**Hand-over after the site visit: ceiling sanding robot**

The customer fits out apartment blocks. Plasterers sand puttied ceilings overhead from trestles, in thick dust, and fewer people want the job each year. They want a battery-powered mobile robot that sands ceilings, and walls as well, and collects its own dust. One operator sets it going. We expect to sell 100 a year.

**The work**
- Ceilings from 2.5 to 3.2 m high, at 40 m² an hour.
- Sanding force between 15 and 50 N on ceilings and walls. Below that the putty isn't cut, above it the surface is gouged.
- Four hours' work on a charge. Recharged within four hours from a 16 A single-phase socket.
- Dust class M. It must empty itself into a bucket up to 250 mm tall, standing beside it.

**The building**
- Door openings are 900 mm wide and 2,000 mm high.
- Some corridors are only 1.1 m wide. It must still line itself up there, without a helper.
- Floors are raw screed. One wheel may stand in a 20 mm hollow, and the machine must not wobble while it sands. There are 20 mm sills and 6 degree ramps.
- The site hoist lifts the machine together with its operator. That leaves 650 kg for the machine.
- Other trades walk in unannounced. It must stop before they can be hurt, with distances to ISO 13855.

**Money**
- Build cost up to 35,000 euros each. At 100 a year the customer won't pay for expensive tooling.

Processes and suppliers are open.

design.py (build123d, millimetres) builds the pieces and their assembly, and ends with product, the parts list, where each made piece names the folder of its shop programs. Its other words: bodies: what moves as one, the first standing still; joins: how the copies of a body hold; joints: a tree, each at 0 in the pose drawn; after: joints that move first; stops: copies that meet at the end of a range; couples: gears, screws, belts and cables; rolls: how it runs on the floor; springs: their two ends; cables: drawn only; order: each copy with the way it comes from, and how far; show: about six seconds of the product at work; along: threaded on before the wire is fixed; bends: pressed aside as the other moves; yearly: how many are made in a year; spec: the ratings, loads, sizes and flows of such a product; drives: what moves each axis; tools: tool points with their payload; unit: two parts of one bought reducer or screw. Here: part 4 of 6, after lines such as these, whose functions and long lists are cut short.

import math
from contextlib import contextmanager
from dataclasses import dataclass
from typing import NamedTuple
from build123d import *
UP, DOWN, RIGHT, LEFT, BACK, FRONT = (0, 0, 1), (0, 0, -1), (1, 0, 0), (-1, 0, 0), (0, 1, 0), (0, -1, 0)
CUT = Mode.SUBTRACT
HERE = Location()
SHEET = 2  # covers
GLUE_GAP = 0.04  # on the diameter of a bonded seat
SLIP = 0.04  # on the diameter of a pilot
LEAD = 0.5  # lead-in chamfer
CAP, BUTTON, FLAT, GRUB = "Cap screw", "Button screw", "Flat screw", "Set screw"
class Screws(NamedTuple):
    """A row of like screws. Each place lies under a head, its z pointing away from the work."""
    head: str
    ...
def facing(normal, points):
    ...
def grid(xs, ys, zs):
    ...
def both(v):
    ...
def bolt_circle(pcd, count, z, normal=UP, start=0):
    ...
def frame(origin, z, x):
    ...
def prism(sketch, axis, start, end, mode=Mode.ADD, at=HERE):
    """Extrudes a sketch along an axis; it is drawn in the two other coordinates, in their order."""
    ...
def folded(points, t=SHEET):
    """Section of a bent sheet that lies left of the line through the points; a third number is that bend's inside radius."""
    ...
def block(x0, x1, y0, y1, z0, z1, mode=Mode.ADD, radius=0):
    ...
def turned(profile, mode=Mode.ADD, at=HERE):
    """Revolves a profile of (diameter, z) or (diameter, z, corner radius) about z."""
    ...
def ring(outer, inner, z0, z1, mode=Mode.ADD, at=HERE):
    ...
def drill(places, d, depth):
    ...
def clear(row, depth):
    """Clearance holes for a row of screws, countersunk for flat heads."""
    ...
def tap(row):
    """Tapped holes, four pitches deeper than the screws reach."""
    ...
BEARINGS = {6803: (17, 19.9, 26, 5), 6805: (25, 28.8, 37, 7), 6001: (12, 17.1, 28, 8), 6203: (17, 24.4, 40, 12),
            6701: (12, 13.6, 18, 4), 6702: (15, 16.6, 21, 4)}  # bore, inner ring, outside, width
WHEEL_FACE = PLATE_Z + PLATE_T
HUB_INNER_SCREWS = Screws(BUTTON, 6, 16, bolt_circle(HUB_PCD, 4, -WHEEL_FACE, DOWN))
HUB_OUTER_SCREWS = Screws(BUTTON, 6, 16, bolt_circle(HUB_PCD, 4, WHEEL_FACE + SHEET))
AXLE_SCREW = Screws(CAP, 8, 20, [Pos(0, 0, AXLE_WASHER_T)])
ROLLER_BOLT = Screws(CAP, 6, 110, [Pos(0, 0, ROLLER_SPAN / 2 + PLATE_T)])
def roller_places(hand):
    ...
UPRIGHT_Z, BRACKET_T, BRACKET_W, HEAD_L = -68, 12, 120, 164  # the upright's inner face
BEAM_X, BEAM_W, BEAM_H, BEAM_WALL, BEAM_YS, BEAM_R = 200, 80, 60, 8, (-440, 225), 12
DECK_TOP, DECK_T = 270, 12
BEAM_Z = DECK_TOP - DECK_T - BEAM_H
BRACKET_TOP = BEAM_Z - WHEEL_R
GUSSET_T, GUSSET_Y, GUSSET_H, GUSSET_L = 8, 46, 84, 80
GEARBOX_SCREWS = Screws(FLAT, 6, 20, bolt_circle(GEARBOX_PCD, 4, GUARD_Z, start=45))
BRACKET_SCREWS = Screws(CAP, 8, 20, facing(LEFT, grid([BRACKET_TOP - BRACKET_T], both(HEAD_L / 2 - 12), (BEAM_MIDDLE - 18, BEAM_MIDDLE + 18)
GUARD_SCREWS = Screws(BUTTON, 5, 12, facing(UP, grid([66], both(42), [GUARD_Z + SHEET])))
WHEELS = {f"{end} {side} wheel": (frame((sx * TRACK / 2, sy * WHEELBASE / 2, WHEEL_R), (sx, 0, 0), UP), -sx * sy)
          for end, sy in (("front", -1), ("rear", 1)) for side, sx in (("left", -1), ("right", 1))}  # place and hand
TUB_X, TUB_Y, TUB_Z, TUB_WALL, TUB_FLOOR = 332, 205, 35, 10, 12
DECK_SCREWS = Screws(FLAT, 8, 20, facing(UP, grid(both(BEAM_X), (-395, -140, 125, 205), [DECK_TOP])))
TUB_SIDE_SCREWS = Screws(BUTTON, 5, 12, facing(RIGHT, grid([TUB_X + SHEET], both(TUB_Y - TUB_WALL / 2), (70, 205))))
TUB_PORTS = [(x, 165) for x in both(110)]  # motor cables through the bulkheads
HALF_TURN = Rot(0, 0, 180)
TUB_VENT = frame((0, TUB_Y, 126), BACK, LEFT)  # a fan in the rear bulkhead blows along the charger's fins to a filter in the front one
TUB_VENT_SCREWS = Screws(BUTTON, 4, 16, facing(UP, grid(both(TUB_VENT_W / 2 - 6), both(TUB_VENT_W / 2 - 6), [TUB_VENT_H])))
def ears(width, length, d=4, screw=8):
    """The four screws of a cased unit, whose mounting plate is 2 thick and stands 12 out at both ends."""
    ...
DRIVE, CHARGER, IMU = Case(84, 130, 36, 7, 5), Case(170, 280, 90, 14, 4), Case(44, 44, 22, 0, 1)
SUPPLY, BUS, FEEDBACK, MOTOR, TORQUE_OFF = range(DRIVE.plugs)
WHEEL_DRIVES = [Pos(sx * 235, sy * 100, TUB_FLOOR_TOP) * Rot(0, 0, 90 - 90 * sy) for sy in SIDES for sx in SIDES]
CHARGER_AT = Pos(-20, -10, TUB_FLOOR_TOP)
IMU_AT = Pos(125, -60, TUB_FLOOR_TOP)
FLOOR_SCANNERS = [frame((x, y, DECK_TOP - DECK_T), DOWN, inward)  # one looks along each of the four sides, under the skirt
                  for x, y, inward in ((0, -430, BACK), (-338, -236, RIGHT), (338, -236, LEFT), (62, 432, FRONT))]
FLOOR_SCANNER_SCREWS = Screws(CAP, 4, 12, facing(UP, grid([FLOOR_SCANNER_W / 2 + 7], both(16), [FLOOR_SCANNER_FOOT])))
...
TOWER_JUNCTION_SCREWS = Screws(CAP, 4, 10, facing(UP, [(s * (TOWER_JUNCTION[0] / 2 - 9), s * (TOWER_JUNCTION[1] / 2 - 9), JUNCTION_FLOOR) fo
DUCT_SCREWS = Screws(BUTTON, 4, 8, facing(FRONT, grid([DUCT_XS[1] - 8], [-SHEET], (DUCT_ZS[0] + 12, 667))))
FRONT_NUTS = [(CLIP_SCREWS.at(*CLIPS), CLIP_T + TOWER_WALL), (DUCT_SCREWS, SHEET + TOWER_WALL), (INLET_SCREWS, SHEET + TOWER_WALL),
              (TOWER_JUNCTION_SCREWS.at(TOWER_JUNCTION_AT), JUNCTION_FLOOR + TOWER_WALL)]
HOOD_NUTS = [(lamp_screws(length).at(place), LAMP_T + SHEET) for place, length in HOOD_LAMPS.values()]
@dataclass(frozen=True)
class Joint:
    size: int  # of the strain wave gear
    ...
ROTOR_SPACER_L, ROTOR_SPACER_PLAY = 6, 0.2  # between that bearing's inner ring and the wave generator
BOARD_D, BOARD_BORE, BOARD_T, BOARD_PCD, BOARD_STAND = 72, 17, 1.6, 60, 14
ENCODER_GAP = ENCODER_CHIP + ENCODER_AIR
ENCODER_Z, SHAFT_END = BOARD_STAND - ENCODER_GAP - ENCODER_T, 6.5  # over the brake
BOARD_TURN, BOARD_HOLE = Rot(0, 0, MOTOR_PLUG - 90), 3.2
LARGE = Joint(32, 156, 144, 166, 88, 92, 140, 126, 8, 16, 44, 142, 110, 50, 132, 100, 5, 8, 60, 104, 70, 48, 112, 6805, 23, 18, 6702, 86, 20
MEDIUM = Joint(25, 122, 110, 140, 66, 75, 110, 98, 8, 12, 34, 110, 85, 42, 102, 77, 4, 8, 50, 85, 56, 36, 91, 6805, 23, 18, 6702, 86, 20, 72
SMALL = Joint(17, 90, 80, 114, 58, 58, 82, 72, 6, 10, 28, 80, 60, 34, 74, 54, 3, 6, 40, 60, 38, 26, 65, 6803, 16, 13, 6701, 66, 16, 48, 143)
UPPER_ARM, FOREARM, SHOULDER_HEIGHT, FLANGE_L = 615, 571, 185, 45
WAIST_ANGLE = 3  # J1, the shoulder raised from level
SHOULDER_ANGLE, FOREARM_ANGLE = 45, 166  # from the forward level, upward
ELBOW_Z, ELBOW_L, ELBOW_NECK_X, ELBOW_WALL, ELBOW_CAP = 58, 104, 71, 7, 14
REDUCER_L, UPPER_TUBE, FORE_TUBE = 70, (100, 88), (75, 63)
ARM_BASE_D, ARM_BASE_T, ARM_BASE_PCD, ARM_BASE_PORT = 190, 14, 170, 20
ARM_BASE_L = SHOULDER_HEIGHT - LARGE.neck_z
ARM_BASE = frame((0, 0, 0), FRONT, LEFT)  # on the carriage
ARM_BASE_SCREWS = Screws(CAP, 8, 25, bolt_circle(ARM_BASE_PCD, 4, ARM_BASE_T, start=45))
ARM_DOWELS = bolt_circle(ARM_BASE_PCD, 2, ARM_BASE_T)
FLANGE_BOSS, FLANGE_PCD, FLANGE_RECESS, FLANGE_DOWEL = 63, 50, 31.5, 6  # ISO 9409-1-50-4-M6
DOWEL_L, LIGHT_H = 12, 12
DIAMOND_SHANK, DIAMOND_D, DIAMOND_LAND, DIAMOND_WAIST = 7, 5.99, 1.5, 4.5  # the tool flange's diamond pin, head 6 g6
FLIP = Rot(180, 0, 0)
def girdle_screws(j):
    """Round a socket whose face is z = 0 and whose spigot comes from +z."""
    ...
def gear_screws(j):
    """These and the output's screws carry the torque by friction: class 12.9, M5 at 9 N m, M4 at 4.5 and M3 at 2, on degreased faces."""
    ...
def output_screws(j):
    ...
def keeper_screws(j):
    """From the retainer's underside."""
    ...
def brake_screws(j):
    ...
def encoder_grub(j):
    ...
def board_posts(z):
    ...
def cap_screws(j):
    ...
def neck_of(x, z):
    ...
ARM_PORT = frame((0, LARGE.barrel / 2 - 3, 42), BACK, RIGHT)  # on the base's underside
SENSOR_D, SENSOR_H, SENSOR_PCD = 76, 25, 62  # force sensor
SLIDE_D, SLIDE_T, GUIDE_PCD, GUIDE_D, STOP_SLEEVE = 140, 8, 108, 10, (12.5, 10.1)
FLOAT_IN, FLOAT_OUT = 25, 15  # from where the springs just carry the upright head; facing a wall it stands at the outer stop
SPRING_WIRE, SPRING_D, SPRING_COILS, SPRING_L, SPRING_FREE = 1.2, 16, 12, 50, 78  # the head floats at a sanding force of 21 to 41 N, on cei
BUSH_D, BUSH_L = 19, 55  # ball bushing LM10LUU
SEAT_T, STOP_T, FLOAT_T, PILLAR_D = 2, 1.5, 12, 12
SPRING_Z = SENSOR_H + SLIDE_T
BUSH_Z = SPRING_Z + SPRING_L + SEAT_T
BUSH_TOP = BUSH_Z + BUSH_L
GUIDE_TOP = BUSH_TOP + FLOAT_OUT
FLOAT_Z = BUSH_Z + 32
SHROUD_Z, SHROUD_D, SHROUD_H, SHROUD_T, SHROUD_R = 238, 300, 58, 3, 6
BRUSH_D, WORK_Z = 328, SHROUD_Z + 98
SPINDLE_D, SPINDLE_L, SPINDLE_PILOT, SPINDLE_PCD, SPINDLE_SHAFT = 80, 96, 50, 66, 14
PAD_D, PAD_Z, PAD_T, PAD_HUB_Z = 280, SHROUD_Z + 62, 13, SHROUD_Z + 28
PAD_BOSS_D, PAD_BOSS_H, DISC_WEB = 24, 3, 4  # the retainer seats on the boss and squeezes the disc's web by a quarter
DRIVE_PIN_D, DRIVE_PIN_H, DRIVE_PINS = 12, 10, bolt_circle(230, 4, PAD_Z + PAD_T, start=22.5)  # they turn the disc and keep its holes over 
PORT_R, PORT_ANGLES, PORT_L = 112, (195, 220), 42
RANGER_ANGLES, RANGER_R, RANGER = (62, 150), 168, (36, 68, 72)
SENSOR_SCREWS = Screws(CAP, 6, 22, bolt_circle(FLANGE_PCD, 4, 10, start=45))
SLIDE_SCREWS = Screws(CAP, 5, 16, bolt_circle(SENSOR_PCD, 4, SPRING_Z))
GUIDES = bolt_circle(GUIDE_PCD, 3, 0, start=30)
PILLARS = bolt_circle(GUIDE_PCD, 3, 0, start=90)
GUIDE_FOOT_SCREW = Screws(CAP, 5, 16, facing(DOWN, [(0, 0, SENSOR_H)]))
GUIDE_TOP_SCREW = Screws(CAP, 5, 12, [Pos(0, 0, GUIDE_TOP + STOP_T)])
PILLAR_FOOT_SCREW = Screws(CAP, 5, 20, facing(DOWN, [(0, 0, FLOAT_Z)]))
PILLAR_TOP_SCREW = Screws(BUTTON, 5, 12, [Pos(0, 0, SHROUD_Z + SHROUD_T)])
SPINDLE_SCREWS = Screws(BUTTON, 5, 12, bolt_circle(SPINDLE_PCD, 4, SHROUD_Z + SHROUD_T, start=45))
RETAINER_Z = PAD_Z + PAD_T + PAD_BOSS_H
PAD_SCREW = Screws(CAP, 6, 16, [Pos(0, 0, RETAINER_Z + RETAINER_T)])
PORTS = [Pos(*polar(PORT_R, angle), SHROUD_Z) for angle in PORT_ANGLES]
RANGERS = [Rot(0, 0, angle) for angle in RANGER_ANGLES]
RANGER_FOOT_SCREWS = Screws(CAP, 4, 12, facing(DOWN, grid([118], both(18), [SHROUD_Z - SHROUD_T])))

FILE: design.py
RANGER_SCREWS = Screws(CAP, 4, 10, facing(LEFT, grid([RANGER_R - SHROUD_T], both(18), [SHROUD_Z - 50])))


def make_force_sensor():
    with BuildPart() as part:
        turned([(0, -4), (FLANGE_RECESS - SLIP - 2 * LEAD, -4), (FLANGE_RECESS - SLIP, LEAD - 4), (FLANGE_RECESS - SLIP, 0), (SENSOR_D, 0), (SENSOR_D, SENSOR_H), (0, SENSOR_H)])
        drill(bolt_circle(FLANGE_PCD, 4, SENSOR_H, start=45), 11, SENSOR_H - 10)
        clear(SENSOR_SCREWS, 10)
        drill(facing(DOWN, [(FLANGE_PCD / 2, 0, 0)]), FLANGE_DOWEL + 0.02, 6)
        tap(SLIDE_SCREWS)
    return part.part


def make_slide_base():
    with BuildPart() as part:
        ring(SLIDE_D, 40, SENSOR_H, SPRING_Z)
        clear(SLIDE_SCREWS, SLIDE_T)
        clear(GUIDE_FOOT_SCREW.at(*GUIDES), SLIDE_T)
    return part.part


def make_guide_pin():
    with BuildPart() as part:
        ring(GUIDE_D, 0, SPRING_Z, GUIDE_TOP)
        tap(GUIDE_FOOT_SCREW)
        tap(GUIDE_TOP_SCREW)
    return part.part


def make_stop_sleeve():
    """Centres the spring and ends the float."""
    with BuildPart() as part:
        ring(*STOP_SLEEVE, SPRING_Z, SPRING_Z + SPRING_L - FLOAT_IN)
    return part.part


def make_float_spring():
    with BuildPart() as part:
        ring(SPRING_D, SPRING_D - 2 * SPRING_WIRE, 0, SPRING_L)
    return part.part


def make_guide_bush():
    with BuildPart() as part:
        ring(BUSH_D, GUIDE_D + SLIP, BUSH_Z, BUSH_TOP)
        for z in (BUSH_Z + 5.5, BUSH_TOP - 6.8):  # its circlip grooves
            ring(BUSH_D, BUSH_D - 1, z, z + 1.3, CUT)
    return part.part


def make_float_plate():
    with BuildPart() as part:
        ring(SLIDE_D, 74, FLOAT_Z, FLOAT_Z + FLOAT_T)
        drill([guide * Pos(0, 0, FLOAT_Z + FLOAT_T) for guide in GUIDES], BUSH_D + GLUE_GAP, FLOAT_T)
        clear(PILLAR_FOOT_SCREW.at(*PILLARS), FLOAT_T)
    return part.part


def make_pillar():
    with BuildPart() as part:
        ring(PILLAR_D, 0, FLOAT_Z + FLOAT_T, SHROUD_Z)
        tap(PILLAR_FOOT_SCREW)
        tap(PILLAR_TOP_SCREW)
    return part.part


def make_shroud():
    top, inside = SHROUD_Z + SHROUD_H, SHROUD_D - 2 * SHROUD_T
    with BuildPart() as part:
        turned([(SPINDLE_PILOT + 0.2, SHROUD_Z), (SHROUD_D, SHROUD_Z, SHROUD_R + SHROUD_T), (SHROUD_D, top), (inside, top), (inside, SHROUD_Z + SHROUD_T, SHROUD_R), (SPINDLE_PILOT + 0.2, SHROUD_Z + SHROUD_T)])
        drill([port * Pos(0, 0, SHROUD_T) for port in PORTS], SPIGOT_D + 0.2, SHROUD_T)
        clear(PILLAR_TOP_SCREW.at(*PILLARS), SHROUD_T)
        clear(SPINDLE_SCREWS, SHROUD_T)
        clear(RANGER_FOOT_SCREWS.at(*RANGERS), 2 * SHROUD_T)
    return part.part


def make_hose_port():
    with BuildPart() as part:
        ring(SPIGOT_D, SPIGOT_D - 2 * SPIGOT_WALL, -PORT_L, SHROUD_T)
    return part.part


def make_brush_rim():
    top = SHROUD_Z + SHROUD_H
    with BuildPart() as part:
        turned([(SHROUD_D, top - 10), (SHROUD_D + 10, top - 10), (SHROUD_D + 10, top + 4), (BRUSH_D, WORK_Z), (SHROUD_D + 6, WORK_Z), (SHROUD_D - 4, top + 4), (SHROUD_D - 4, top + 0.5), (SHROUD_D, top + 0.5)])
    return part.part


def make_spindle_motor():
    rear = SHROUD_Z - SPINDLE_L
    with BuildPart() as part:
        turned([(0, rear), (SPINDLE_D, rear, 4), (SPINDLE_D, SHROUD_Z), (SPINDLE_PILOT, SHROUD_Z), (SPINDLE_PILOT, SHROUD_Z + SHROUD_T), (SPINDLE_SHAFT + 4.06, SHROUD_Z + SHROUD_T),
                (SPINDLE_SHAFT + 4.06, rear + 20), (0, rear + 20)])
        tap(SPINDLE_SCREWS)
    return part.part


def make_spindle_shaft():
    rear, tip = SHROUD_Z - SPINDLE_L + 20.05, PAD_Z + PAD_T - 2
    with BuildPart() as part:
        turned([(0, rear), (SPINDLE_SHAFT + 4, rear), (SPINDLE_SHAFT + 4, PAD_HUB_Z), (SPINDLE_SHAFT - 0.02, PAD_HUB_Z), (SPINDLE_SHAFT - 0.02, tip), (0, tip)])
        flat_on_shaft(SPINDLE_SHAFT, PAD_HUB_Z, tip)
        tap(PAD_SCREW)
    return part.part


def make_backing_pad():
    top = PAD_Z + PAD_T
    with BuildPart() as part:
        turned([(0, PAD_HUB_Z), (34, PAD_HUB_Z), (40, PAD_Z - 8), (PAD_D, PAD_Z + 6), (PAD_D, top), (PAD_BOSS_D, top), (PAD_BOSS_D, RETAINER_Z), (0, RETAINER_Z)])
        for pin in DRIVE_PINS:
            turned([(0, 0), (DRIVE_PIN_D, 0), (DRIVE_PIN_D, DRIVE_PIN_H, 2), (0, DRIVE_PIN_H)], at=pin)
        flatted_bore(SPINDLE_SHAFT, PAD_HUB_Z, RETAINER_Z)
        drill(bolt_circle(170, 8, top), 16, 40)
    return part.part


def make_abrasive_disc():
    z = PAD_Z + PAD_T
    with BuildPart() as part:
        turned([(PAD_BOSS_D + 0.5, z), (PAD_D, z), (PAD_D, WORK_Z), (60, WORK_Z), (60, z + DISC_WEB), (PAD_BOSS_D + 0.5, z + DISC_WEB)])
        drill(bolt_circle(170, 8, WORK_Z), 16, 40)
        drill([pin * FLIP for pin in DRIVE_PINS], DRIVE_PIN_D, DRIVE_PIN_H + 2)
    return part.part


def make_ranger_bracket():
    with BuildPart() as part:
        prism(folded([(RANGER_R, SHROUD_Z - 62), (RANGER_R, SHROUD_Z), (106, SHROUD_Z)], SHROUD_T), "y", -28, 28)
        clear(RANGER_FOOT_SCREWS, SHROUD_T)
        clear(RANGER_SCREWS, SHROUD_T)
    return part.part


def make_range_sensor():
    depth, width, height = RANGER
    with BuildPart() as part:
        block(RANGER_R, RANGER_R + depth, *both(width / 2), SHROUD_Z - height, SHROUD_Z, radius=5)
        drill(facing(UP, grid([RANGER_R + depth / 2], both(14), [SHROUD_Z])), 18, 2)  # lenses
        tap(RANGER_SCREWS)
    return part.part


# ================================================================ where each copy goes, in the order of assembly

BASE, ROCKER_BODY, MAST_FRAME, CARRIAGE_BODY, HEAD_BODY = "base", "rocker", "mast frame", "carriage", "head"
PLACES, BODIES, JOINS, ORDER = {}, {BASE: []}, [], []
BENCHES = [ORDER]
SPOT = {}  # each copy's place
TRAVEL = 200


def way_of(place, way):
    return tuple(round(v, 9) + 0.0 for v in (place * Pos(way)).position - place.position)


def new_copy(name, place, body):
    PLACES.setdefault(name, []).append(place)
    copy = f"{name}-{len(PLACES[name])}"
    BODIES.setdefault(body, []).append(copy)
    SPOT[copy] = place
    return copy


def put(name, places, body=BASE, way=UP, join=None, travel=TRAVEL, **how):
    """Fits copies of a piece. way: where each comes from, in its own axes. join: its kind, and the copies that each is joined to."""
    places = places if isinstance(places, list) else [places]
    copies = [new_copy(name, place, body) for place in places]
    for heading in dict.fromkeys(way_of(place, way) for place in places):
        route = how or {"from": heading, "travel": travel}
        BENCHES[-1].append({"put": [c for c in copies if way_of(SPOT[c], way) == heading], **route})
    if join:
        JOINS.extend([copy, other, join[0]] for copy in copies for other in join[1:])
    return copies if len(copies) > 1 else copies[0]


def put_unit(place, way, *parts):
    """Fits the parts of one bought unit together; each is (piece, body) or (piece, body, its own place)."""
    copies = [new_copy(name, own[0] if own else place, body) for name, body, *own in parts]
    BENCHES[-1].append({"put": copies, "from": way_of(place, way), "travel": TRAVEL})
    return copies


def fasten(row, place=HERE, body=BASE, **how):
    return put(f"{row.head} M{row.d}x{row.length}", row.at(place).places, body, travel=row.length + 5, **how)


def behind(row, grip):
    """The places of the nuts on a row of screws."""
    return [place * Pos(0, 0, -grip) * FLIP for place in row.places]


def clinch(row, grip, place, sheet, *out):
    """Presses clinch nuts into the back of a sheet. out: the way on from there, if it isn't straight."""
    nuts = behind(row.at(place), grip)
    for heading in dict.fromkeys(way_of(nut, UP) for nut in nuts):
        route = {"path": [tuple(8 * v for v in heading), *out]} if out else {}
        put("Clinch nut", [nut for nut in nuts if way_of(nut, UP) == heading], join=("press", sheet), **route)


def earth(place, sheet, **how):
    """A stud pressed in from the sheet's far face, with its lug and nut."""
    put("Earth stud", place, way=DOWN, join=("press", sheet))
    put("Earth lug", place * Pos(0, 0, SHEET), **how)
    put("Lock nut", place * Pos(0, 0, SHEET + LUG_T), **how)


def join(how, first, *others):
    JOINS.extend([first, other, how] for other in others)


@contextmanager
def aside(name, place=HERE, way=UP, travel=TRAVEL, **how):
    """What is fitted inside is built on a bench, and goes in as a group."""
    BENCHES.append([])
    yield
    steps = BENCHES.pop()
    BENCHES[-1] += [{"group": name, "steps": steps}, {"put": ["@" + name], **(how or {"from": way_of(place, way), "travel": travel})}]


def put_cased(name, size, places, frame=HERE, body=BASE):
    copies = put(name, [frame * place for place in places], body)
    fasten(ears(*size[:2]).at(*places), frame, body)
    return copies


# ---------------------------------------------------------------- chassis and wheels

tub_floor = put("Tub floor", HERE)
bulkheads = put("Bulkhead", [HERE, HALF_TURN], join=("weld", tub_floor))
put("Beam", [Pos(x, 0, BEAM_Z + BEAM_H / 2) for x in both(BEAM_X)], join=("weld", *bulkheads))
for turn, wall in zip((HERE, HALF_TURN), bulkheads):
    put("Deck bush", [turn * place for place in facing(BACK, [(x, TUB_Y, z) for x, z in TUB_PORTS])], join=("press", wall))
for place in WHEEL_DRIVES:
    put("Servo drive", place, path=[(0, 0, 10), (math.copysign(TRAVEL, place.position.X), 0, 0)])
fasten(ears(*DRIVE[:2]).at(*WHEEL_DRIVES))
put_cased("Charger", CHARGER, [CHARGER_AT])
put_cased("Inertial unit", IMU, [IMU_AT])
for name, turn in (("Tub fan", HERE), ("Tub filter", HALF_TURN)):
    put(name, turn * TUB_VENT)
    fasten(TUB_VENT_SCREWS, turn * TUB_VENT)
put("Tub side", [HERE, HALF_TURN], way=RIGHT)
fasten(TUB_SIDE_SCREWS.at(HERE, HALF_TURN))

WHEEL_DRIVE, TYRES = {}, {}
AXLE_OF = dict(zip(WHEELS, (BASE, BASE, ROCKER_BODY, ROCKER_BODY)))


def fit_wheel(wheel):
    (place, hand), axle = WHEELS[wheel], AXLE_OF[wheel]
    with aside(f"{wheel} bracket", place, LEFT):
        head = put("Bracket head", place, axle)
        upright = put("Bracket upright", place, axle, LEFT, ("weld", head))
        put("Gusset", [place * Pos(BRACKET_TOP - BRACKET_T, y, UPRIGHT_Z) for y in both(GUSSET_Y + GUSSET_T / 2)], axle, DOWN, ("weld", head, upright))
        WHEEL_DRIVE[wheel] = put_unit(place, DOWN, ("Wheel servo", axle), ("Wheel shaft", wheel))
        fasten(GEARBOX_SCREWS, place, axle)
    fasten(BRACKET_SCREWS, place, axle)
    put("Axle key", place, wheel, RIGHT)
    with aside(f"{wheel} guard", place):
        cheek = put("Mudguard cheek", place, axle)
        put("Mudguard", place, axle, join=("weld", cheek))
    fasten(GUARD_SCREWS, place, axle)
    with aside(wheel, place):
        plate = "Wheel plate right" if hand > 0 else "Wheel plate left"
        hub = put("Wheel hub", place, wheel)
        put(plate, place * FLIP, wheel)
        fasten(HUB_INNER_SCREWS, place, wheel)
        put(plate, place, wheel)
        rollers = [place * roller for roller in roller_places(hand)]
        TYRES[wheel] = put("Roller", rollers, wheel, RIGHT)
        fasten(ROLLER_BOLT.at(*rollers), HERE, wheel)
        put("Lock nut", [roller * FLIP * ROLLER_BOLT.places[0] for roller in rollers], wheel)
        put("Hub disc", place, wheel)
        fasten(HUB_OUTER_SCREWS, place, wheel)
    put("Axle washer", place, wheel)
    fasten(AXLE_SCREW, place, wheel)
    put("Hub plug", place * Pos(0, 0, WHEEL_FACE + SHEET), wheel, join=("press", hub))


for wheel in list(WHEELS)[:2]:
    fit_wheel(wheel)
with aside("deck"):
    deck = put("Deck", HERE)
    skirts = put("Deck skirt", [HERE, HALF_TURN], way=DOWN, join=("weld", deck))
    put("Safety edge", HERE, join=("glue", *skirts), in_place="wound")
    put("Deck trim", HERE, join=("glue", deck), in_place="wound")
    put("Deck bush", facing(DOWN, [(x, y, DECK_TOP - DECK_T) for x, y in DECK_PORTS]), join=("press", deck))
    put("Floor scanner", FLOOR_SCANNERS)
    fasten(FLOOR_SCANNER_SCREWS.at(*FLOOR_SCANNERS))
fasten(DECK_SCREWS)
with aside("rear axle", way=DOWN):
    rocker = put("Rocker", ROCKER, ROCKER_BODY)
    lugs = put("Rocker lug", ROCKER_ENDS, ROCKER_BODY, join=("weld", rocker))  # welded with a bar through both eyes
    ROCKER_STOPS = put("Rocker stop", ROCKER_ENDS[::-1], ROCKER_BODY, join=("weld", rocker))
    ROCKER_BUMPERS = put("Rocker bumper", [ROCKER * bumper for bumper in BUMPERS], ROCKER_BODY)
    for wheel in list(WHEELS)[2:]:
        fit_wheel(wheel)
    for name, end, lug in zip(("rear hanger", "front hanger"), ROCKER_ENDS, lugs):
        put("Pivot pin", end * frame((0, ROCKER_LUG_Y, 0), BACK, RIGHT), ROCKER_BODY, join=("press", lug))
        with aside(name, end, BACK):
            put("Pivot bush", end * frame((0, HANGER_Y, 0), BACK, RIGHT), way=DOWN, join=("press", put("Rocker hanger", end)))
fasten(HANGER_SCREWS.at(*ROCKER_ENDS))

# ---------------------------------------------------------------- cabinet

PANEL_FACE = CABINET * PANEL_AT

with aside("cabinet"):
    shell = put("Cabinet shell", CABINET)
    for row, grip in SHELL_NUTS:
        clinch(row, grip, CABINET, shell, (0, 0, CABINET_H + 20))
    put("Plate standoff", [PANEL_FACE * place * Pos(0, 0, -2 * SHEET - PANEL_STAND) for place in PANEL_SCREWS.places], way=DOWN, join=("press", shell))
    put("Cabinet floor", CABINET, way=DOWN, join=("weld", shell))
    put("Door rail", [CABINET, CABINET * Pos(0, 0, DOOR_RAIL_Z)], way=LEFT, join=("weld", shell))
    put("Hinge pin", [CABINET * place for place in PIN_HINGES], way=LEFT, join=("weld", shell))
    roof = put("Cabinet roof", CABINET, join=("weld", shell))
    with aside("cabinet header", way=LEFT):
        header = put("Cabinet header", CABINET, join=("weld", shell))
        clinch(lamp_screws(CABINET_LAMP_L), LAMP_T + SHEET, CABINET * CABINET_LAMP * Pos(0, 0, SHEET), header)
    post = put("Scanner post", CABINET * Pos(0, 0, CABINET_H + CABINET_ROOF), join=("weld", roof))
    put("Scanner hood", CABINET * Pos(0, 0, CABINET_H + CABINET_ROOF), join=("weld", post))
    earth(CABINET * SHELL_EARTH, shell, path=[(0, -60, 0), (-TRAVEL, 0, 0)])
    put("Wall bush", CABINET * CROSS_PORT_AT, join=("press", shell), path=[(-40, 0, 0), (0, 60, 0), (-TRAVEL, 0, 0)])
    put("Scanner", CABINET * SCANNER_AT, way=LEFT)
    fasten(SCANNER_SCREWS, CABINET * SCANNER_AT, path=[(0, 0, -20), (0, 100, 0), (0, 0, -130), (-TRAVEL, 0, 0)])
    put("Antenna", CABINET * ANTENNA_AT)
    put("Antenna nut", CABINET * ANTENNA_AT * Pos(0, 0, -CABINET_ROOF) * FLIP)
    put("Filter fan", [CABINET * vent for vent in CABINET_VENTS])
    fasten(VENT_SCREWS.at(*CABINET_VENTS), CABINET, path=[(0, 80, 0), (0, 0, -80), (-TRAVEL, 0, 0)])
    put("Gland", CABINET * GLAND_AT)
    put("Gland nut", CABINET * GLAND_AT * Pos(0, 0, -SHEET) * FLIP)
    put("Cable hook", [CABINET * hook for hook in HOOKS], join=("glue", shell))
    put("Visor", [CABINET * visor for visor in VISORS], way=FRONT)
    fasten(VISOR_SCREWS.at(*VISORS), CABINET)
    put("Long lamp", CABINET * CABINET_LAMP * Pos(0, 0, SHEET))
    fasten(lamp_screws(CABINET_LAMP_L), CABINET * CABINET_LAMP * Pos(0, 0, SHEET))
fasten(CABINET_SCREWS, CABINET, path=[(0, 0, 2 * DOOR_RAIL_H), (-TRAVEL, 0, 0)])
with aside("mounting plate", path=[(-20, 0, 0), (0, 0, -DOOR_RAIL_H), (-TRAVEL, 0, 0)]):
    plate = put("Mounting plate", PANEL_FACE)
    for row, grip in PLATE_NUTS:
        clinch(row, grip, PANEL_FACE, plate)
    earth(PANEL_FACE * PLATE_EARTH, plate)
    with aside("rail devices", PANEL_FACE):
        rail = put("Top hat rail", PANEL_FACE * DIN_AT)
        for name, (_, _, x) in DIN_UNITS.items():
            put(name, PANEL_FACE * DIN_AT * Pos(x, 0, 0), way=RIGHT, join=("clamp", rail))
    fasten(DIN_SCREWS, PANEL_FACE * DIN_AT)
    for name, (size, places) in PANEL_UNITS.items():
        put_cased(name, size, places, PANEL_FACE)
fasten(PANEL_SCREWS, PANEL_FACE)
for name, place in (("Isolator", ISOLATOR_AT), ("Mains inlet", MAINS_INLET_AT)):
    put(name, CABINET * place)
    fasten(ISOLATOR_SCREWS, CABINET * place)
with aside("cabinet door", turn={"at": (CABINET * PIN_HINGES[0]).position, "axis": DOWN, "angle": 90}, path=[(0, 0, HINGE_PIN_L + 4), (-TRAVEL, 0, 0)]):  # hung open, and swung shut
    door = put("Cabinet door", CABINET)
    put("Door stiffener", [CABINET * Pos(-DOOR_STAND, y, 0) for y in STIFFENER_YS], way=RIGHT, join=("weld", door))
    put("Hinge socket", [CABINET * place for place in PIN_HINGES], way=BACK, join=("weld", door))
    put("Door gasket", CABINET, way=RIGHT, join=("glue", door))
    put("Hatch spacer", behind(DOOR_SCREWS.at(CABINET), SHEET))  # the foam holds them
    clinch(HANDLE_SCREWS, HANDLE_T + SHEET, CABINET * DOOR_PULL, door)
    earth(CABINET * DOOR_EARTH, door)
    put("Pull handle", CABINET * DOOR_PULL)
    fasten(HANDLE_SCREWS, CABINET * DOOR_PULL)
    put("Stop button", CABINET * DOOR_BUTTONS[0])
    put("Start button", [CABINET * button for button in DOOR_BUTTONS[1:]])
    put("Key switch", CABINET * KEY_SWITCH_AT)
    put("Panel nut", [CABINET * control * Pos(0, 0, -SHEET) * FLIP for control in DOOR_CONTROLS])
fasten(DOOR_SCREWS, CABINET)

# ---------------------------------------------------------------- mast

LIFT_MOTOR, LIFT_SHAFT = MAST * LIFT_MOTOR_AT, MAST * MOTOR_AXIS
IDLER_BODIES = ("lower idler", "upper idler")


def secure_pulley(shaft, end_z, grub, body):
    put("Pulley washer", shaft * Pos(0, 0, end_z) * FLIP, body)
    fasten(PULLEY_SCREW, shaft * Pos(0, 0, end_z), body)
    fasten(grub, shaft, body)


with aside("mast"):
    foot = put("Mast foot", MAST)
    put("Mast cheek", [MAST, MAST * Pos(-2 * CHEEK_X - CHEEK_T, 0, 0)], join=("weld", foot))
    SUPPORT = put_unit(MAST, UP, ("Screw support", BASE), ("Screw support race", "ball screw"))
    fasten(SUPPORT_SCREWS, MAST)
    with aside("column"):
        put("Column", MAST)
        put("Column rail", [MAST * rail for rail in COLUMN_RAILS])
        fasten(rail_screws(COLUMN_RAIL_L).at(*COLUMN_RAILS), MAST)
        put("Guide block", [STAGE * place for place in SLIDER_BLOCKS[0::2]], MAST_FRAME, BACK, travel=SLIDER_L + LIFT_UP + 20)
    fasten(COLUMN_FOOT_SCREWS, MAST)
    put("Cheek shim", [MAST, MAST * Pos(-COLUMN_W - SHIM_T, 0, 0)], way=BACK)
    fasten(CHEEK_SCREWS, MAST)
    put("Limit switch", [MAST * switch for switch in LIMIT_SWITCHES])
    fasten(SWITCH_SCREWS.at(*LIMIT_SWITCHES), MAST)
    with aside("ball screw", travel=COLUMN_L + 100):
        SCREW_SET = put_unit(MAST, UP, ("Ball screw", "ball screw"), ("Ball nut", MAST_FRAME, STAGE * NUT_AT))
        put("Nut block", STAGE * NUT_AT, MAST_FRAME)
        fasten(NUT_SCREWS, STAGE * NUT_AT, MAST_FRAME)
    join("press", SUPPORT[1], SCREW_SET[0])  # also drawn against the screw's shoulder by the unit's lock nut
    put("Guide block", [STAGE * place for place in SLIDER_BLOCKS[1::2]], MAST_FRAME, BACK, travel=BLOCK_L + LIFT_UP + 20)
    COLUMN_BUFFERS = put("Buffer", [MAST * place for place in buffer_places(COLUMN_RAILS, COLUMN_RAIL_L)])
    fasten(BUFFER_SCREW.at(*buffer_places(COLUMN_RAILS, COLUMN_RAIL_L)), MAST)
    put("Column cap", MAST)
    fasten(COLUMN_CAP_SCREWS, MAST)
    outer, inner = put_unit(MAST * Pos(0, 0, FLOATING_Z), UP, ("Screw bearing outer", BASE), ("Screw bearing inner", "ball screw"))
    join("press", inner, SCREW_SET[0])
    put("Strip bridge", MAST, way=FRONT)
    fasten(BRIDGE_SCREWS, MAST)
    with aside("slider", way=FRONT):
        put("Slider", STAGE, MAST_FRAME)
        put("Limit vane", STAGE, MAST_FRAME, BACK)
        fasten(VANE_SCREWS, STAGE, MAST_FRAME)
    fasten(BLOCK_SCREWS.at(*SLIDER_BLOCKS), STAGE, MAST_FRAME)
    fasten(NUT_BLOCK_SCREWS, STAGE, MAST_FRAME)
    put("Jack lug", [STAGE * jack for jack in JACKS], MAST_FRAME, FRONT)
    fasten(JACK_LUG_SCREWS.at(*JACKS), STAGE, MAST_FRAME)
    put("Column strip", MAST, way=FRONT)
    fasten(STRIP_SCREWS, MAST)
    put("Belt anchor", MAST, way=FRONT)
    fasten(ANCHOR_SCREWS, MAST)
    for post in POSTS:
        with aside("left post" if post.position.X < 0 else "right post", way=FRONT):
            put("Post", STAGE * post, MAST_FRAME)
            put("Frame rail", STAGE * post * POST_RAIL, MAST_FRAME)
            fasten(rail_screws(FRAME_RAIL_L), STAGE * post * POST_RAIL, MAST_FRAME)
            for guide in CARRIAGE_GUIDES:
                if guide.position.X == post.position.X:
                    put("Guide block", CARRIAGE * guide, CARRIAGE_BODY, BACK)
            put("Buffer", [STAGE * post * place for place in buffer_places([POST_RAIL], FRAME_RAIL_L)], MAST_FRAME)
            fasten(BUFFER_SCREW.at(*buffer_places([POST_RAIL], FRAME_RAIL_L)), STAGE * post, MAST_FRAME)
    fasten(POST_SCREWS.at(*POSTS), STAGE, MAST_FRAME)
    put("Crown standoff", [STAGE * place for place in CROWN_POSTS], MAST_FRAME)
    put("Crown", STAGE, MAST_FRAME, FRONT)
    fasten(CROWN_SCREW.at(*POSTS), STAGE, MAST_FRAME)
    fasten(CROWN_FACE_SCREWS, STAGE, MAST_FRAME)
    for body, idler in zip(IDLER_BODIES, IDLERS):
        with aside(body, way=DOWN, travel=100):
            axle = put("Idler axle", STAGE * idler, MAST_FRAME)
            pulley = put("Idler", STAGE * idler, body)
            for turn in (HERE, FLIP):
                inner, outer = put_unit(STAGE * idler * turn * Pos(0, 0, IDLER_W / 2 - BEARINGS[IDLER_BEARING][3]), UP, ("Idler bearing inner", MAST_FRAME), ("Idler bearing outer", body))
                join("press", outer, pulley)
                put("Idler spacer", STAGE * idler * turn, MAST_FRAME)
        fasten(axle_screws(0), STAGE * idler, MAST_FRAME)
    put("Belt clamp", [MAST * clamp for clamp in ANCHOR_CLAMPS])
    put("Saddle clamp", CARRIAGE * CARRIAGE_CLAMP_AT, CARRIAGE_BODY, DOWN)
    put("Lifting belt", [STAGE * Pos(x, 0, 0) for x in both(LIFT_BELT_X)], MAST_FRAME, in_place="threaded")  # with the lower idler at the top of its slots
    fasten(CLAMP_SCREWS.at(*ANCHOR_CLAMPS), MAST)
    with aside("carriage", way=FRONT):
        plate = put("Carriage", CARRIAGE, CARRIAGE_BODY)
        put("Flange dowel", [CARRIAGE * ARM_BASE * place * Pos(0, 0, -ARM_BASE_T - DOWEL_L / 2) for place in ARM_DOWELS], CARRIAGE_BODY, join=("press", plate))
        put("Belt saddle", CARRIAGE, CARRIAGE_BODY, BACK)
        fasten(SADDLE_SCREWS, CARRIAGE, CARRIAGE_BODY)
    fasten(CARRIAGE_SCREWS, CARRIAGE, CARRIAGE_BODY)
    fasten(CARRIAGE_CLAMP_SCREWS, CARRIAGE, CARRIAGE_BODY)
    fasten(JACK_SCREW.at(*JACKS), STAGE, MAST_FRAME)  # 300 N in each belt; then the axle's screws are tightened
    put("Strap standoff", [STAGE * place for place in STRAP_POSTS], MAST_FRAME)
    with aside("strap", way=FRONT):
        put("Strap", STAGE, MAST_FRAME)
        put("Strap tongue", STAGE, MAST_FRAME, BACK)
        fasten(TONGUE_SCREWS, STAGE, MAST_FRAME)
    fasten(STRAP_SCREWS, STAGE, MAST_FRAME)
    put("Screw key", MAST, "ball screw", RIGHT)
    put_unit(MAST, DOWN, ("Screw brake", BASE), ("Screw brake disc", "ball screw"))
    fasten(SCREW_BRAKE_SCREWS, MAST)
    put("Screw pulley", MAST, "ball screw", DOWN)
    secure_pulley(MAST, SCREW_END_Z, SCREW_PULLEY_GRUB, "ball screw")
    put("Tooth sensor", MAST * TOOTH_SENSOR_AT)
    fasten(TOOTH_SENSOR_SCREWS, MAST * TOOTH_SENSOR_AT)
    put("Motor plate", LIFT_MOTOR, way=DOWN)
    put("Plate washer", [LIFT_SHAFT * screw * Pos(0, 0, -PLATE_WASHER_T) for screw in MOTOR_PLATE_SCREWS.places])
    fasten(MOTOR_PLATE_SCREWS, LIFT_SHAFT)
    with aside("lift motor"):
        LIFT_DRIVE = put_unit(LIFT_MOTOR, UP, ("Lift motor", BASE), ("Lift motor shaft", "lift rotor", LIFT_SHAFT))
        put("Motor key", LIFT_SHAFT, "lift rotor", RIGHT)
        put("Motor pulley", LIFT_SHAFT, "lift rotor", DOWN)
        secure_pulley(LIFT_SHAFT, MOTOR_END_Z, MOTOR_PULLEY_GRUB, "lift rotor")
    fasten(LIFT_MOTOR_SCREWS, LIFT_MOTOR, path=[(0, 0, TRAVEL)])
    put("Drive belt", MAST, in_place="wound")  # with the motor slid inward; it is drawn back, and then its plate's screws are tightened
fasten(FOOT_SCREWS, MAST, path=[(0, 0, TRAVEL + 30), (0, -TRAVEL, 0)])

# ---------------------------------------------------------------- dust tower

OUTLET, PIVOT, AUGER = TOWER * OUTLET_AT, TOWER * FLAP_PIVOT, TOWER * AUGER_AT
with aside("tower", way=BACK):
    front = put("Tower front", TOWER)
    for row, grip in FRONT_NUTS:
        clinch(row, grip, TOWER, front)
    foot = put("Tower foot", TOWER, way=BACK, join=("weld", front))
    ends = [put(end, TOWER, way=BACK, join=("weld", front, foot)) for end in ("Hopper drive end", "Hopper outlet end")]
    hopper = put("Hopper", TOWER, join=("weld", *ends))
    floor = put("Bin floor", TOWER, way=BACK, join=("weld", front, hopper, *ends))
    with aside("bin shell", way=BACK):
        shell = put("Bin shell", TOWER, join=("weld", front, floor))
        clinch(HATCH_SCREWS, HATCH_GAP + 2 * SHEET, TOWER, shell)
        put("Bin ramp", TOWER, way=FRONT, join=("weld", shell))
    put("Tie bar", MAST, way=BACK, join=("weld", front, put("Filter deck", TOWER, join=("weld", front, shell))))
    put("Hood tab", [TOWER * tab for tab in HOOD_TABS], way=BACK, join=("weld", front))
    put("Outlet ear", OUTLET, way=RIGHT, join=("weld", put("Outlet", OUTLET, join=("weld", ends[1]))))
    put("Hopper rib", [TOWER * rib for rib in RIBS], way=RIGHT, join=("weld", ends[1]))
    with aside("inlets", way=FRONT):
        spigots = put("Inlet spigot", [TOWER * inlet for inlet in INLETS], join=("weld", put("Inlet flange", TOWER)))
    fasten(INLET_SCREWS, TOWER)
    for spigot in spigots:
        put("Hose cuff", SPOT[spigot] * Pos(0, 0, SPIGOT_L), join=("clamp", spigot))
    put("Hood bush", TOWER * frame(HOOD_PORT, FRONT, RIGHT), join=("press", front))
    AUGER_DRIVE = put_unit(AUGER, DOWN, ("Auger motor", BASE), ("Auger shaft", "auger"))
    fasten(AUGER_MOTOR_SCREWS, AUGER)
    auger = put("Auger", AUGER, "auger")
    fasten(AUGER_SCREW, AUGER, "auger")
    put("Hub plug", AUGER * Pos(0, 0, AUGER_L), "auger", join=("press", auger))
    put("Level switch", TOWER * LEVEL_AT)
    fasten(LEVEL_SCREWS, TOWER * LEVEL_AT)
    with aside("flap drive", way=RIGHT):
        with aside("flap"):
            flap = put("Flap", OUTLET, "flap")
            put("Flap arm", PIVOT, "flap", RIGHT, ("weld", flap))
            put("Flap gasket", OUTLET, "flap", DOWN, ("glue", flap))
        FLAP_DRIVE = put_unit(PIVOT, DOWN, ("Flap motor", BASE), ("Flap shaft", "flap"))
        fasten(FLAP_GRUB, PIVOT, "flap")
    fasten(FLAP_MOTOR_SCREWS, PIVOT)
    put("Tower junction box", TOWER * TOWER_JUNCTION_AT)
    fasten(TOWER_JUNCTION_SCREWS, TOWER * TOWER_JUNCTION_AT)
    put("Trunk clip", [TOWER * clip for clip in CLIPS])
    fasten(CLIP_SCREWS.at(*CLIPS), TOWER)
    put("Service strip", TOWER, way=FRONT)
    fasten(DUCT_SCREWS, TOWER)
fasten(TOWER_SCREWS, TOWER)
put("Tie shim", MAST, way=RIGHT)  # picked to suit the gap
fasten(TIE_SCREWS, MAST)
put("Filter holder", TOWER * FILTER_AT)
with aside("plenum"):
    put("Blowpipe", TOWER * FILTER_AT, join=("glue", put("Plenum", TOWER * FILTER_AT)), path=[(-50, 0, 0), (0, 0, -TRAVEL)])
put("Blower", TOWER * BLOWER_AT)
fasten(BLOWER_SCREWS, TOWER * BLOWER_AT)
put("Pulse valve", TOWER * PULSE_VALVE_AT, way=RIGHT)
fasten(ears(*PULSE_VALVE[:2]), TOWER * PULSE_VALVE_AT)
put_cased("Compressor", COMPRESSOR, [COMPRESSOR_AT], TOWER)
put_cased("Hood terminals", HOOD_TERMINALS, [HOOD_TERMINALS_AT], TOWER)
put("Filter", TOWER * FILTER_AT, path=[(0, 0, (sum(HATCH_ZS) + FILTER_L) / 2 - FILTER_Z), (0, TOWER_D, 0)])
put("Hatch gasket", TOWER, way=BACK, join=("glue", shell))
put("Hatch spacer", [TOWER * place * Pos(0, 0, -SHEET - HATCH_GAP) for place in HATCH_SCREWS.places])
with aside("hatch", way=BACK):
    clinch(HANDLE_SCREWS, HANDLE_T + SHEET, TOWER * HATCH_PULL, put("Hatch", TOWER))
    put("Pull handle", TOWER * HATCH_PULL)
    fasten(HANDLE_SCREWS, TOWER * HATCH_PULL)
fasten(HATCH_SCREWS, TOWER)
put("Apron", TOWER, way=BACK)
fasten(APRON_SCREWS, TOWER)
put_unit(CHAIN_AT, FRONT, ("Energy chain", BASE), ("Chain end", CARRIAGE_BODY))
fasten(CHAIN_FIXED_SCREWS, CHAIN_AT)
put("Chain bracket", CARRIAGE, CARRIAGE_BODY, FRONT)
fasten(CHAIN_BRACKET_SCREWS, CARRIAGE, CARRIAGE_BODY)
fasten(CHAIN_END_SCREWS, CHAIN_AT, CARRIAGE_BODY)

with aside("hood"):
    shell = put("Hood shell", TOWER)
    for row, grip in HOOD_NUTS:
        clinch(row, grip, TOWER, shell, (0, 0, TOWER_H - FILTER_Z))
    put("Hood top", TOWER, join=("weld", shell))
    put("Filter fan", TOWER * HOOD_VENT)
    fasten(VENT_SCREWS, TOWER * HOOD_VENT)
    for name, (place, length) in HOOD_LAMPS.items():
        put(name, TOWER * place)
        fasten(lamp_screws(length), TOWER * place)
fasten(HOOD_SCREWS, TOWER)

# ---------------------------------------------------------------- drive cover, battery and its box

with aside("drive cover", way=FRONT):
    cover = put("Drive cover", DRIVE_COVER)
    put("Cover bush", [DRIVE_COVER * Pos(*TRUNK_PORT, COVER_H), DRIVE_COVER * MOTOR_JUNCTION_AT * Pos(0, 0, -SHEET) * FLIP], join=("press", cover))
    put("Motor junction box", DRIVE_COVER * MOTOR_JUNCTION_AT)
    fasten(junction_screws(MOTOR_JUNCTION), DRIVE_COVER * MOTOR_JUNCTION_AT)
fasten(DRIVE_COVER_SCREWS, DRIVE_COVER)
put("Box back", BOX, way=FRONT)
for name, rows in zip(("Box wall left", "Box wall right"), BOX_WALL_NUTS):
    with aside(name.lower()):
        wall = put(name, BOX)
        for row, grip in rows:
            clinch(row, grip, BOX, wall, (TRAVEL if name.endswith("left") else -TRAVEL, 0, 0))
fasten(BOX_FOOT_SCREWS, BOX)
put("Battery", BATTERY_AT)
fasten(BATTERY_SCREWS, BATTERY_AT)
with aside("box band"):
    band = put("Box band", BOX)
    for pair, inward in ((LID_SCREWS.places[:2], 60), (LID_SCREWS.places[2:], -60)):
        clinch(LID_SCREWS._replace(places=pair), 2 * SHEET, BOX, band, (inward, 0, 0), (0, 0, TRAVEL))
fasten(BOX_SEAM_SCREWS, BOX)
with aside("battery door", way=FRONT):
    door = put("Box door", BOX)
    for row in BOX_DOOR_NUTS:
        clinch(row, HINGE_T + SHEET, BOX, door)
    put("Door hinge", [BOX * place for place in HINGES])
fasten(HINGE_SCREWS.at(*HINGES), BOX)
put("Pull handle", BOX * BOX_PULL)
fasten(HANDLE_SCREWS, BOX * BOX_PULL)
with aside("box lid", path=[(0, 0, LID_TUCK + 6), (0, -TRAVEL, 0)]):
    lid = put("Box lid", BOX)
    clinch(STAND_SCREWS, STAND_WALL + SHEET, BOX * STAND_AT, lid)
    clinch(LID_FRONT_SCREWS, 2 * SHEET, BOX, lid)
fasten(LID_FRONT_SCREWS, BOX)
fasten(LID_SCREWS, BOX)
stand = put("Pendant stand", BOX * STAND_AT)
fasten(STAND_SCREWS, BOX * STAND_AT)
PENDANT_AT = BOX * STAND_AT * Pos(0, 0, STAND_H)
put("Pendant", PENDANT_AT, join=("rests", stand))
put("Stop button", PENDANT_AT * STOP_ON_PENDANT)

# ---------------------------------------------------------------- arm

BASE_SOCKET = CARRIAGE * ARM_BASE * Pos(0, 0, ARM_BASE_L)
J1 = BASE_SOCKET * Rot(0, 0, -WAIST_ANGLE)
J1_NECK = J1 * neck_of(LARGE.neck_x, LARGE.neck_z)
ACROSS = Vector(way_of(J1, LEFT))  # along J2, J3 and J4, to the right
ALONG_UPPER, ALONG_FORE = (Vector(FRONT).rotate(Axis((0, 0, 0), -ACROSS), angle) for angle in (SHOULDER_ANGLE, FOREARM_ANGLE))
J2 = frame(J1_NECK.position, -ACROSS, ALONG_UPPER)
J2_NECK = J2 * neck_of(LARGE.neck_x, LARGE.neck_z)
UPPER_TUBE_AT = J2_NECK * Pos(0, 0, REDUCER_L)
J3 = frame((J2 * Pos(UPPER_ARM, 0, LARGE.neck_z - MEDIUM.neck_z)).position, -ACROSS, -ALONG_UPPER)
ELBOW_AT = frame(J3.position, ACROSS, ALONG_FORE)
FORE_TUBE_AT = ELBOW_AT * neck_of(ELBOW_NECK_X, ELBOW_Z)
J4 = frame((ELBOW_AT * Pos(FOREARM, 0, ELBOW_Z - SMALL.neck_z)).position, ACROSS, -ALONG_FORE)
J5 = frame(J4.position - ACROSS * SMALL.neck_x + Vector(BACK) * SMALL.neck_z, FRONT, ACROSS)
J6 = frame(J5.position + Vector(0, SMALL.neck_x, SMALL.neck_z), DOWN, FRONT)
FLANGE_AT = frame(J6.position, UP, RIGHT)
HEAD = FLANGE_AT * Pos(0, 0, FLANGE_L)
WRIST_NECK = neck_of(SMALL.neck_x, SMALL.neck_z)


class Axle(NamedTuple):
    """One joint of the arm: its size, its housing's place and body, the socket that its output sits in and that socket's body."""
    j: Joint
    at: Location
    housing: str
    socket: Location
    output: str
    outward: int  # 1 if the housing is the link that moves
    limit: int
    posed: int
    speed: int
    rated: int
    peak: int


ARM = {  # rated: the motor's torque x 100 x 0.7, or the mean torque that the gear allows if that is less
    "J1": Axle(LARGE, J1, "shoulder", BASE_SOCKET, CARRIAGE_BODY, 1, 175, 0, 120, 280, 400),
    "J2": Axle(LARGE, J2, "upper arm", J1_NECK, "shoulder", 1, 175, SHOULDER_ANGLE, 120, 280, 400),
    "J3": Axle(MEDIUM, J3, "upper arm", ELBOW_AT * FLIP, "forearm", -1, 160, FOREARM_ANGLE - SHOULDER_ANGLE, 180, 140, 190),
    "J4": Axle(SMALL, J4, "forearm", J5 * WRIST_NECK, "wrist 1", -1, 175, 0, 180, 50, 65),
    "J5": Axle(SMALL, J5, "wrist 1", J6 * WRIST_NECK, "wrist 2", -1, 175, 0, 180, 50, 65),
    "J6": Axle(SMALL, J6, "wrist 2", FLANGE_AT * FLIP, "flange", -1, 175, 0, 180, 50, 65),
}
MOTOR_OF, GEAR_OF, HOUSING_OF = {}, {}, {}


def build_joint(name):
    j, at, fixed, hub_at, output, *_ = ARM[name]
    rotor, size, kind = f"{name} rotor", j.size, "small" if j is SMALL else "large"
    brake_kind = "medium" if j is MEDIUM else kind
    over_brake = at * Pos(0, 0, j.brake_z + j.brake_l)
    HOUSING_OF[name] = housing = put(f"Housing {size}", at, fixed)
    with aside(f"{name} motor", at, DOWN):  # the shaft's other end stands on the press for each hub, so no force goes through the balls
        cup = put(f"Motor cup {size}", at, fixed)
        put(f"Wave washer {kind}", at * Pos(0, 0, j.floor_z + BEARINGS[j.bearing][3]), fixed, DOWN)
        stator = put(f"Stator {size}", at, fixed, DOWN, ("glue", cup))
        with aside(f"{name} shaft", at, DOWN):
            shaft = put(f"Rotor shaft {size}", at, rotor)
            MOTOR_OF[name] = [stator, put(f"Rotor {size}", at, rotor, DOWN, ("glue", shaft))]
            rear = put_unit(at * Pos(0, 0, j.floor_z), UP, (f"Rotor bearing outer {kind}", fixed), (f"Rotor bearing inner {kind}", rotor))
            with aside(f"{name} shield", at, DOWN):
                shield = put(f"Bearing shield {size}", at, fixed)
                front = put_unit(at * Pos(0, 0, j.gear_z + 2), UP, (f"Rotor bearing outer {kind}", fixed), (f"Rotor bearing inner {kind}", rotor))
                join("press", shield, front[0])
                put(f"Bearing retainer {kind}", at * Pos(0, 0, j.shield_z), fixed)
                fasten(keeper_screws(j), at * Pos(0, 0, j.shield_z), fixed)
        brake = put_unit(at * Pos(0, 0, j.brake_z), UP, (f"Brake {brake_kind}", fixed), (f"Brake disc {brake_kind}", rotor))
        fasten(brake_screws(j), at, fixed)
        put(f"Rotor spacer {kind}", SPOT[front[1]] * Pos(0, 0, -ROTOR_SPACER_L), rotor, DOWN)
        GEAR_OF[name] = put_unit(at, DOWN, (f"Wave generator {size}", rotor), (f"Gear ring {size}", fixed), (f"Gear output {size}", output, hub_at))
        join("press", shaft, front[1], rear[1], brake[1], GEAR_OF[name][0])
        with aside(f"{name} encoder", at):
            carrier = put(f"Encoder hub {kind}", over_brake, rotor)
            steady = put_unit(over_brake * Pos(0, 0, ENCODER_Z - BEARINGS[j.tube_bearing][3]), UP, (f"Tube bearing outer {kind}", rotor), (f"Tube bearing inner {kind}", output))
            join("press", carrier, steady[0])
            put(f"Motor encoder ring {kind}", over_brake * Pos(0, 0, ENCODER_Z), rotor, join=("glue", carrier))
        fasten(encoder_grub(j), over_brake, rotor)
    fasten(gear_screws(j), at, fixed)
    put(f"Dust seal {size}", at, fixed, DOWN, ("press", housing))
    with aside(f"{name} hub", at, DOWN):
        tube = put(f"Cable tube {size}", hub_at, output, join=("glue", put(f"Output hub {size}", hub_at, output)))
    fasten(output_screws(j), hub_at, output)
    put("Board standoff", [over_brake * post for post in board_posts(0)], fixed)
    put("Joint board", at * Pos(0, 0, j.board_z) * BOARD_TURN, fixed)
    put(f"Output encoder ring {kind}", hub_at * Pos(0, 0, j.board_z + BOARD_T + ENCODER_GAP), output, join=("clamp", tube))  # set on a feeler gauge
    put(f"Joint cap {size}", at, fixed)
    fasten(cap_screws(j), at, fixed)


def fit_joint(name, neck=None):
    """Builds a joint on the bench and plugs it on: by its output, or by its neck onto what is there."""
    axle = ARM[name]
    with aside(name, axle.at, LEFT if neck else UP):
        build_joint(name)
    seat = axle.at * neck_of(axle.j.neck_x, axle.j.neck_z) if neck else axle.socket
    fasten(girdle_screws(axle.j), seat, axle.housing if neck else axle.output)


with aside("arm base", way=FRONT):
    put("Arm base", CARRIAGE * ARM_BASE, CARRIAGE_BODY)
    put("Arm socket", CARRIAGE * ARM_BASE * ARM_PORT, CARRIAGE_BODY)
fasten(ARM_BASE_SCREWS, CARRIAGE * ARM_BASE, CARRIAGE_BODY)
with aside("arm", way=FRONT):
    build_joint("J1")
    fit_joint("J2")
    put("Reducer", J2_NECK, "upper arm")
    fasten(girdle_screws(LARGE), J2_NECK, "upper arm")
    put("Upper tube", UPPER_TUBE_AT, "upper arm")
    fasten(girdle_screws(MEDIUM), UPPER_TUBE_AT, "upper arm")
    fit_joint("J3", neck=True)
    elbow = put("Elbow", ELBOW_AT, "forearm")
    fasten(girdle_screws(MEDIUM), ELBOW_AT * FLIP, "forearm")
    put("Elbow cap", ELBOW_AT, "forearm", join=("glue", elbow))  # bedded in silicone, and prised off to reach the cables
    put("Forearm tube", FORE_TUBE_AT, "forearm")
    fasten(girdle_screws(SMALL), FORE_TUBE_AT, "forearm")
    for name in ("J4", "J5", "J6"):
        fit_joint(name, neck=True)
    flange = put("Tool flange", FLANGE_AT, "flange")
    fasten(girdle_screws(SMALL), FLANGE_AT * FLIP, "flange")
    put("Light ring", FLANGE_AT * Pos(0, 0, FLANGE_L - LIGHT_H - 3), "flange", join=("glue", flange))
fasten(girdle_screws(LARGE), BASE_SOCKET, CARRIAGE_BODY)

# ---------------------------------------------------------------- head and sleeve

put("Diamond pin", HEAD * Pos(FLANGE_PCD / 2, 0, -DIAMOND_SHANK), "flange", join=("press", flange))  # the press tool holds its lands square to the radius
put("Force sensor", HEAD, "flange")
fasten(SENSOR_SCREWS, HEAD, "flange")
with aside("slide"):
    put("Slide base", HEAD, "flange")
    for guide in GUIDES:
        put("Stop sleeve", HEAD * guide, "flange", join=("glue", put("Guide pin", HEAD * guide, "flange")))
    fasten(GUIDE_FOOT_SCREW.at(*GUIDES), HEAD, "flange")
    SPRINGS = put("Float spring", [HEAD * guide * Pos(0, 0, SPRING_Z) for guide in GUIDES], "flange")
    put("Spring seat", [HEAD * guide * Pos(0, 0, BUSH_Z - SEAT_T) for guide in GUIDES], HEAD_BODY)
    with aside("float plate"):
        plate = put("Float plate", HEAD, HEAD_BODY)
        put("Guide bush", [HEAD * guide for guide in GUIDES], HEAD_BODY, DOWN, ("glue", plate))
        put("Pillar", [HEAD * pillar for pillar in PILLARS], HEAD_BODY)
        fasten(PILLAR_FOOT_SCREW.at(*PILLARS), HEAD, HEAD_BODY)
    put("Stop washer", [HEAD * guide * Pos(0, 0, GUIDE_TOP) for guide in GUIDES], "flange")
    fasten(GUIDE_TOP_SCREW.at(*GUIDES), HEAD, "flange")
fasten(SLIDE_SCREWS, HEAD, "flange")
with aside("shroud"):
    shroud = put("Shroud", HEAD, HEAD_BODY)
    for spigot in put("Hose port", [HEAD * port for port in PORTS], HEAD_BODY, DOWN, ("weld", shroud)):
        put("Hose cuff", SPOT[spigot] * Pos(0, 0, -PORT_L) * FLIP, HEAD_BODY, join=("clamp", spigot))
    SPINDLE_DRIVE = put_unit(HEAD, DOWN, ("Spindle motor", HEAD_BODY), ("Spindle shaft", "disc"))
    fasten(SPINDLE_SCREWS, HEAD, HEAD_BODY)
    for ranger in RANGERS:
        put("Ranger bracket", HEAD * ranger, HEAD_BODY, DOWN)
        fasten(RANGER_FOOT_SCREWS, HEAD * ranger, HEAD_BODY)
        put("Small lock nut", behind(RANGER_FOOT_SCREWS.at(HEAD * ranger), 2 * SHROUD_T), HEAD_BODY)
        put("Range sensor", HEAD * ranger, HEAD_BODY, RIGHT)
        fasten(RANGER_SCREWS, HEAD * ranger, HEAD_BODY)
fasten(PILLAR_TOP_SCREW.at(*PILLARS), HEAD, HEAD_BODY)
put("Brush rim", HEAD, HEAD_BODY, join=("clamp", shroud))
put("Backing pad", HEAD, "disc")
put("Abrasive disc", HEAD, "disc")
put("Retainer", HEAD * Pos(0, 0, RETAINER_Z), "disc")
fasten(PAD_SCREW, HEAD, "disc")

SLEEVE_AXES = Rot(90, 0, 0)
UPPER_SLEEVE_AT, FORE_SLEEVE_AT = J2 * Pos(0, 0, LARGE.neck_z) * SLEEVE_AXES, ELBOW_AT * Pos(0, 0, ELBOW_Z) * SLEEVE_AXES
# The sleeves are wrapped on, zipped, and held by their elastic cuffs
put("Upper sleeve", UPPER_SLEEVE_AT, "upper arm", join=("press", HOUSING_OF["J2"], HOUSING_OF["J3"]), in_place="tied")
put("Forearm sleeve", FORE_SLEEVE_AT, "forearm", join=("press", elbow, HOUSING_OF["J4"]), in_place="tied")


# ================================================================ cables and hoses

BLACK, HOSE_GREY, STRAP_WHITE, ORANGE, AIR_BLUE, EARTH_GREEN = "black rubber", "#8e8d8b rubber", "#d6d5d2 plastic", "#d9661f rubber", "#3c78c8 plastic", "#7fae2a plastic"
CABLES = []
TIGHTEST, LOOSE = 3.4, 400  # bend radius in diameters, and in mm of what hangs free


def on(body, place, *points):
    return [(body, (place * Pos(point)).position) for point in points]


def fixed(*points, place=HERE):
    return on(BASE, place, *points)


def hanging(corners):
    return [(*corner, LOOSE) for corner in corners]


def lay(d, corners, finish=BLACK):
    """A cable from corner to corner, each rounded to its radius or as far as its legs allow. Gives a point and the heading on each leg."""
    points = [corner[1] for corner in corners]
    legs = [b - a for a, b in zip(points, points[1:])]
    ways = [leg.normalized() for leg in legs]
    tans = [0, *(math.tan(math.radians(a.get_angle(b)) / 2) for a, b in zip(ways, ways[1:])), 0]
    through, straights = [[corners[0][0], points[0], ways[0]]], [(points[0], ways[0])]
    for k, (body, corner, *radius) in enumerate(corners[1:-1], 1):
        bend = min(*(radius or [TIGHTEST * d]), *(legs[i].length / (tans[i] + tans[i + 1] + 1e-9) for i in (k - 1, k)))
        stations = [(corner - ways[k - 1] * bend * tans[k], ways[k - 1]), (corner + ways[k] * bend * tans[k], ways[k])]
        if tans[k] > 0.5:
            stations.insert(1, (corner + (ways[k] - ways[k - 1]).normalized() * bend * (math.hypot(1, tans[k]) - 1), (ways[k] + ways[k - 1]).normalized()))
        for point, way in stations:
            if min((point - end).length for end in (through[-1][1], points[-1])) > d / 4:
                through.append([body, point, way])
        straights.append(stations[-1])
    CABLES.append({"d": d, "finish": finish, "through": [*through, [corners[-1][0], points[-1], ways[-1]]]})
    return straights


def lead(place, rise):
    """Leaves a plug along its z."""
    return fixed((0, 0, 0), (0, 0, rise), place=place)


# ---------------------------------------------------------------- in the cabinet

LANE = 130  # of the wiring, over the mounting plate


def lifted(place, lane):
    return lead(PANEL_FACE * place, lane - place.position.Z)


def plug(name, k, unit=0, lane=LANE):
    case, places = PANEL_UNITS[name]
    return lifted(places[unit] * case.plug(k), lane)


def terminal(name, x, side, lane=LANE):
    _, height, middle = DIN_UNITS[name]
    return lifted(DIN_AT * Pos(middle + x, side * 34, 0.6 * height), lane)


def link(d, start, end, finish=BLACK):
    lay(d, start + end[::-1], finish)


def cabinet(*points):
    return fixed(*points, place=CABINET)


HIGH, LIFT_UNIT, SPINDLE_UNIT, BLOWER_UNIT = 152, 0, 1, 2
link(10, lead(CABINET * ISOLATOR_AT * Pos(7, 0, -45) * FLIP, 35) + cabinet((36, 340, 900), (40, 250, 620)), terminal("Breaker bank", -16, 1), ORANGE)
link(10, terminal("Breaker bank", -16, -1), plug("Contactor", 0), ORANGE)
link(10, plug("Contactor", 1), terminal("Terminal block", -22, -1), ORANGE)
link(6, terminal("Breaker bank", 16, -1), plug("Converter", 0), ORANGE)
link(6, plug("Converter", 1), terminal("Terminal block", 24, -1))
link(10, terminal("Terminal block", -24, 1, HIGH), plug("Arm controller", 0, lane=HIGH), ORANGE)
for unit in (LIFT_UNIT, SPINDLE_UNIT, BLOWER_UNIT):
    link(8, terminal("Terminal block", 9 * unit - 14, 1), plug("Servo drive", SUPPLY, unit), ORANGE)
    link(4, plug("Servo drive", BUS, unit), plug("Servo drive", BUS, unit + 1) if unit < BLOWER_UNIT else terminal("IO module", 24, 1))
    link(4, terminal("Safety relay", 14, 1), plug("Servo drive", TORQUE_OFF, unit))
link(4, plug("Computer", 3), plug("Servo drive", BUS, LIFT_UNIT))
link(4, plug("Computer", 5), terminal("Safety relay", 7, 1))
link(5, terminal("Safety relay", 19, -1), terminal("IO module", -26, -1), ORANGE)  # the supply of the auger's and the flap's bridges
for end in (plug("Computer", 0), plug("Router", 0), terminal("IO module", 24, -1), terminal("Safety relay", 14, -1), terminal("Speed monitor", 17, -1)):
    link(4, terminal("Terminal block", 14, -1), end)
link(5, terminal("Terminal block", 14, 1, HIGH), plug("Arm controller", 4, lane=HIGH))  # 24 V for its logic, which a stop leaves on
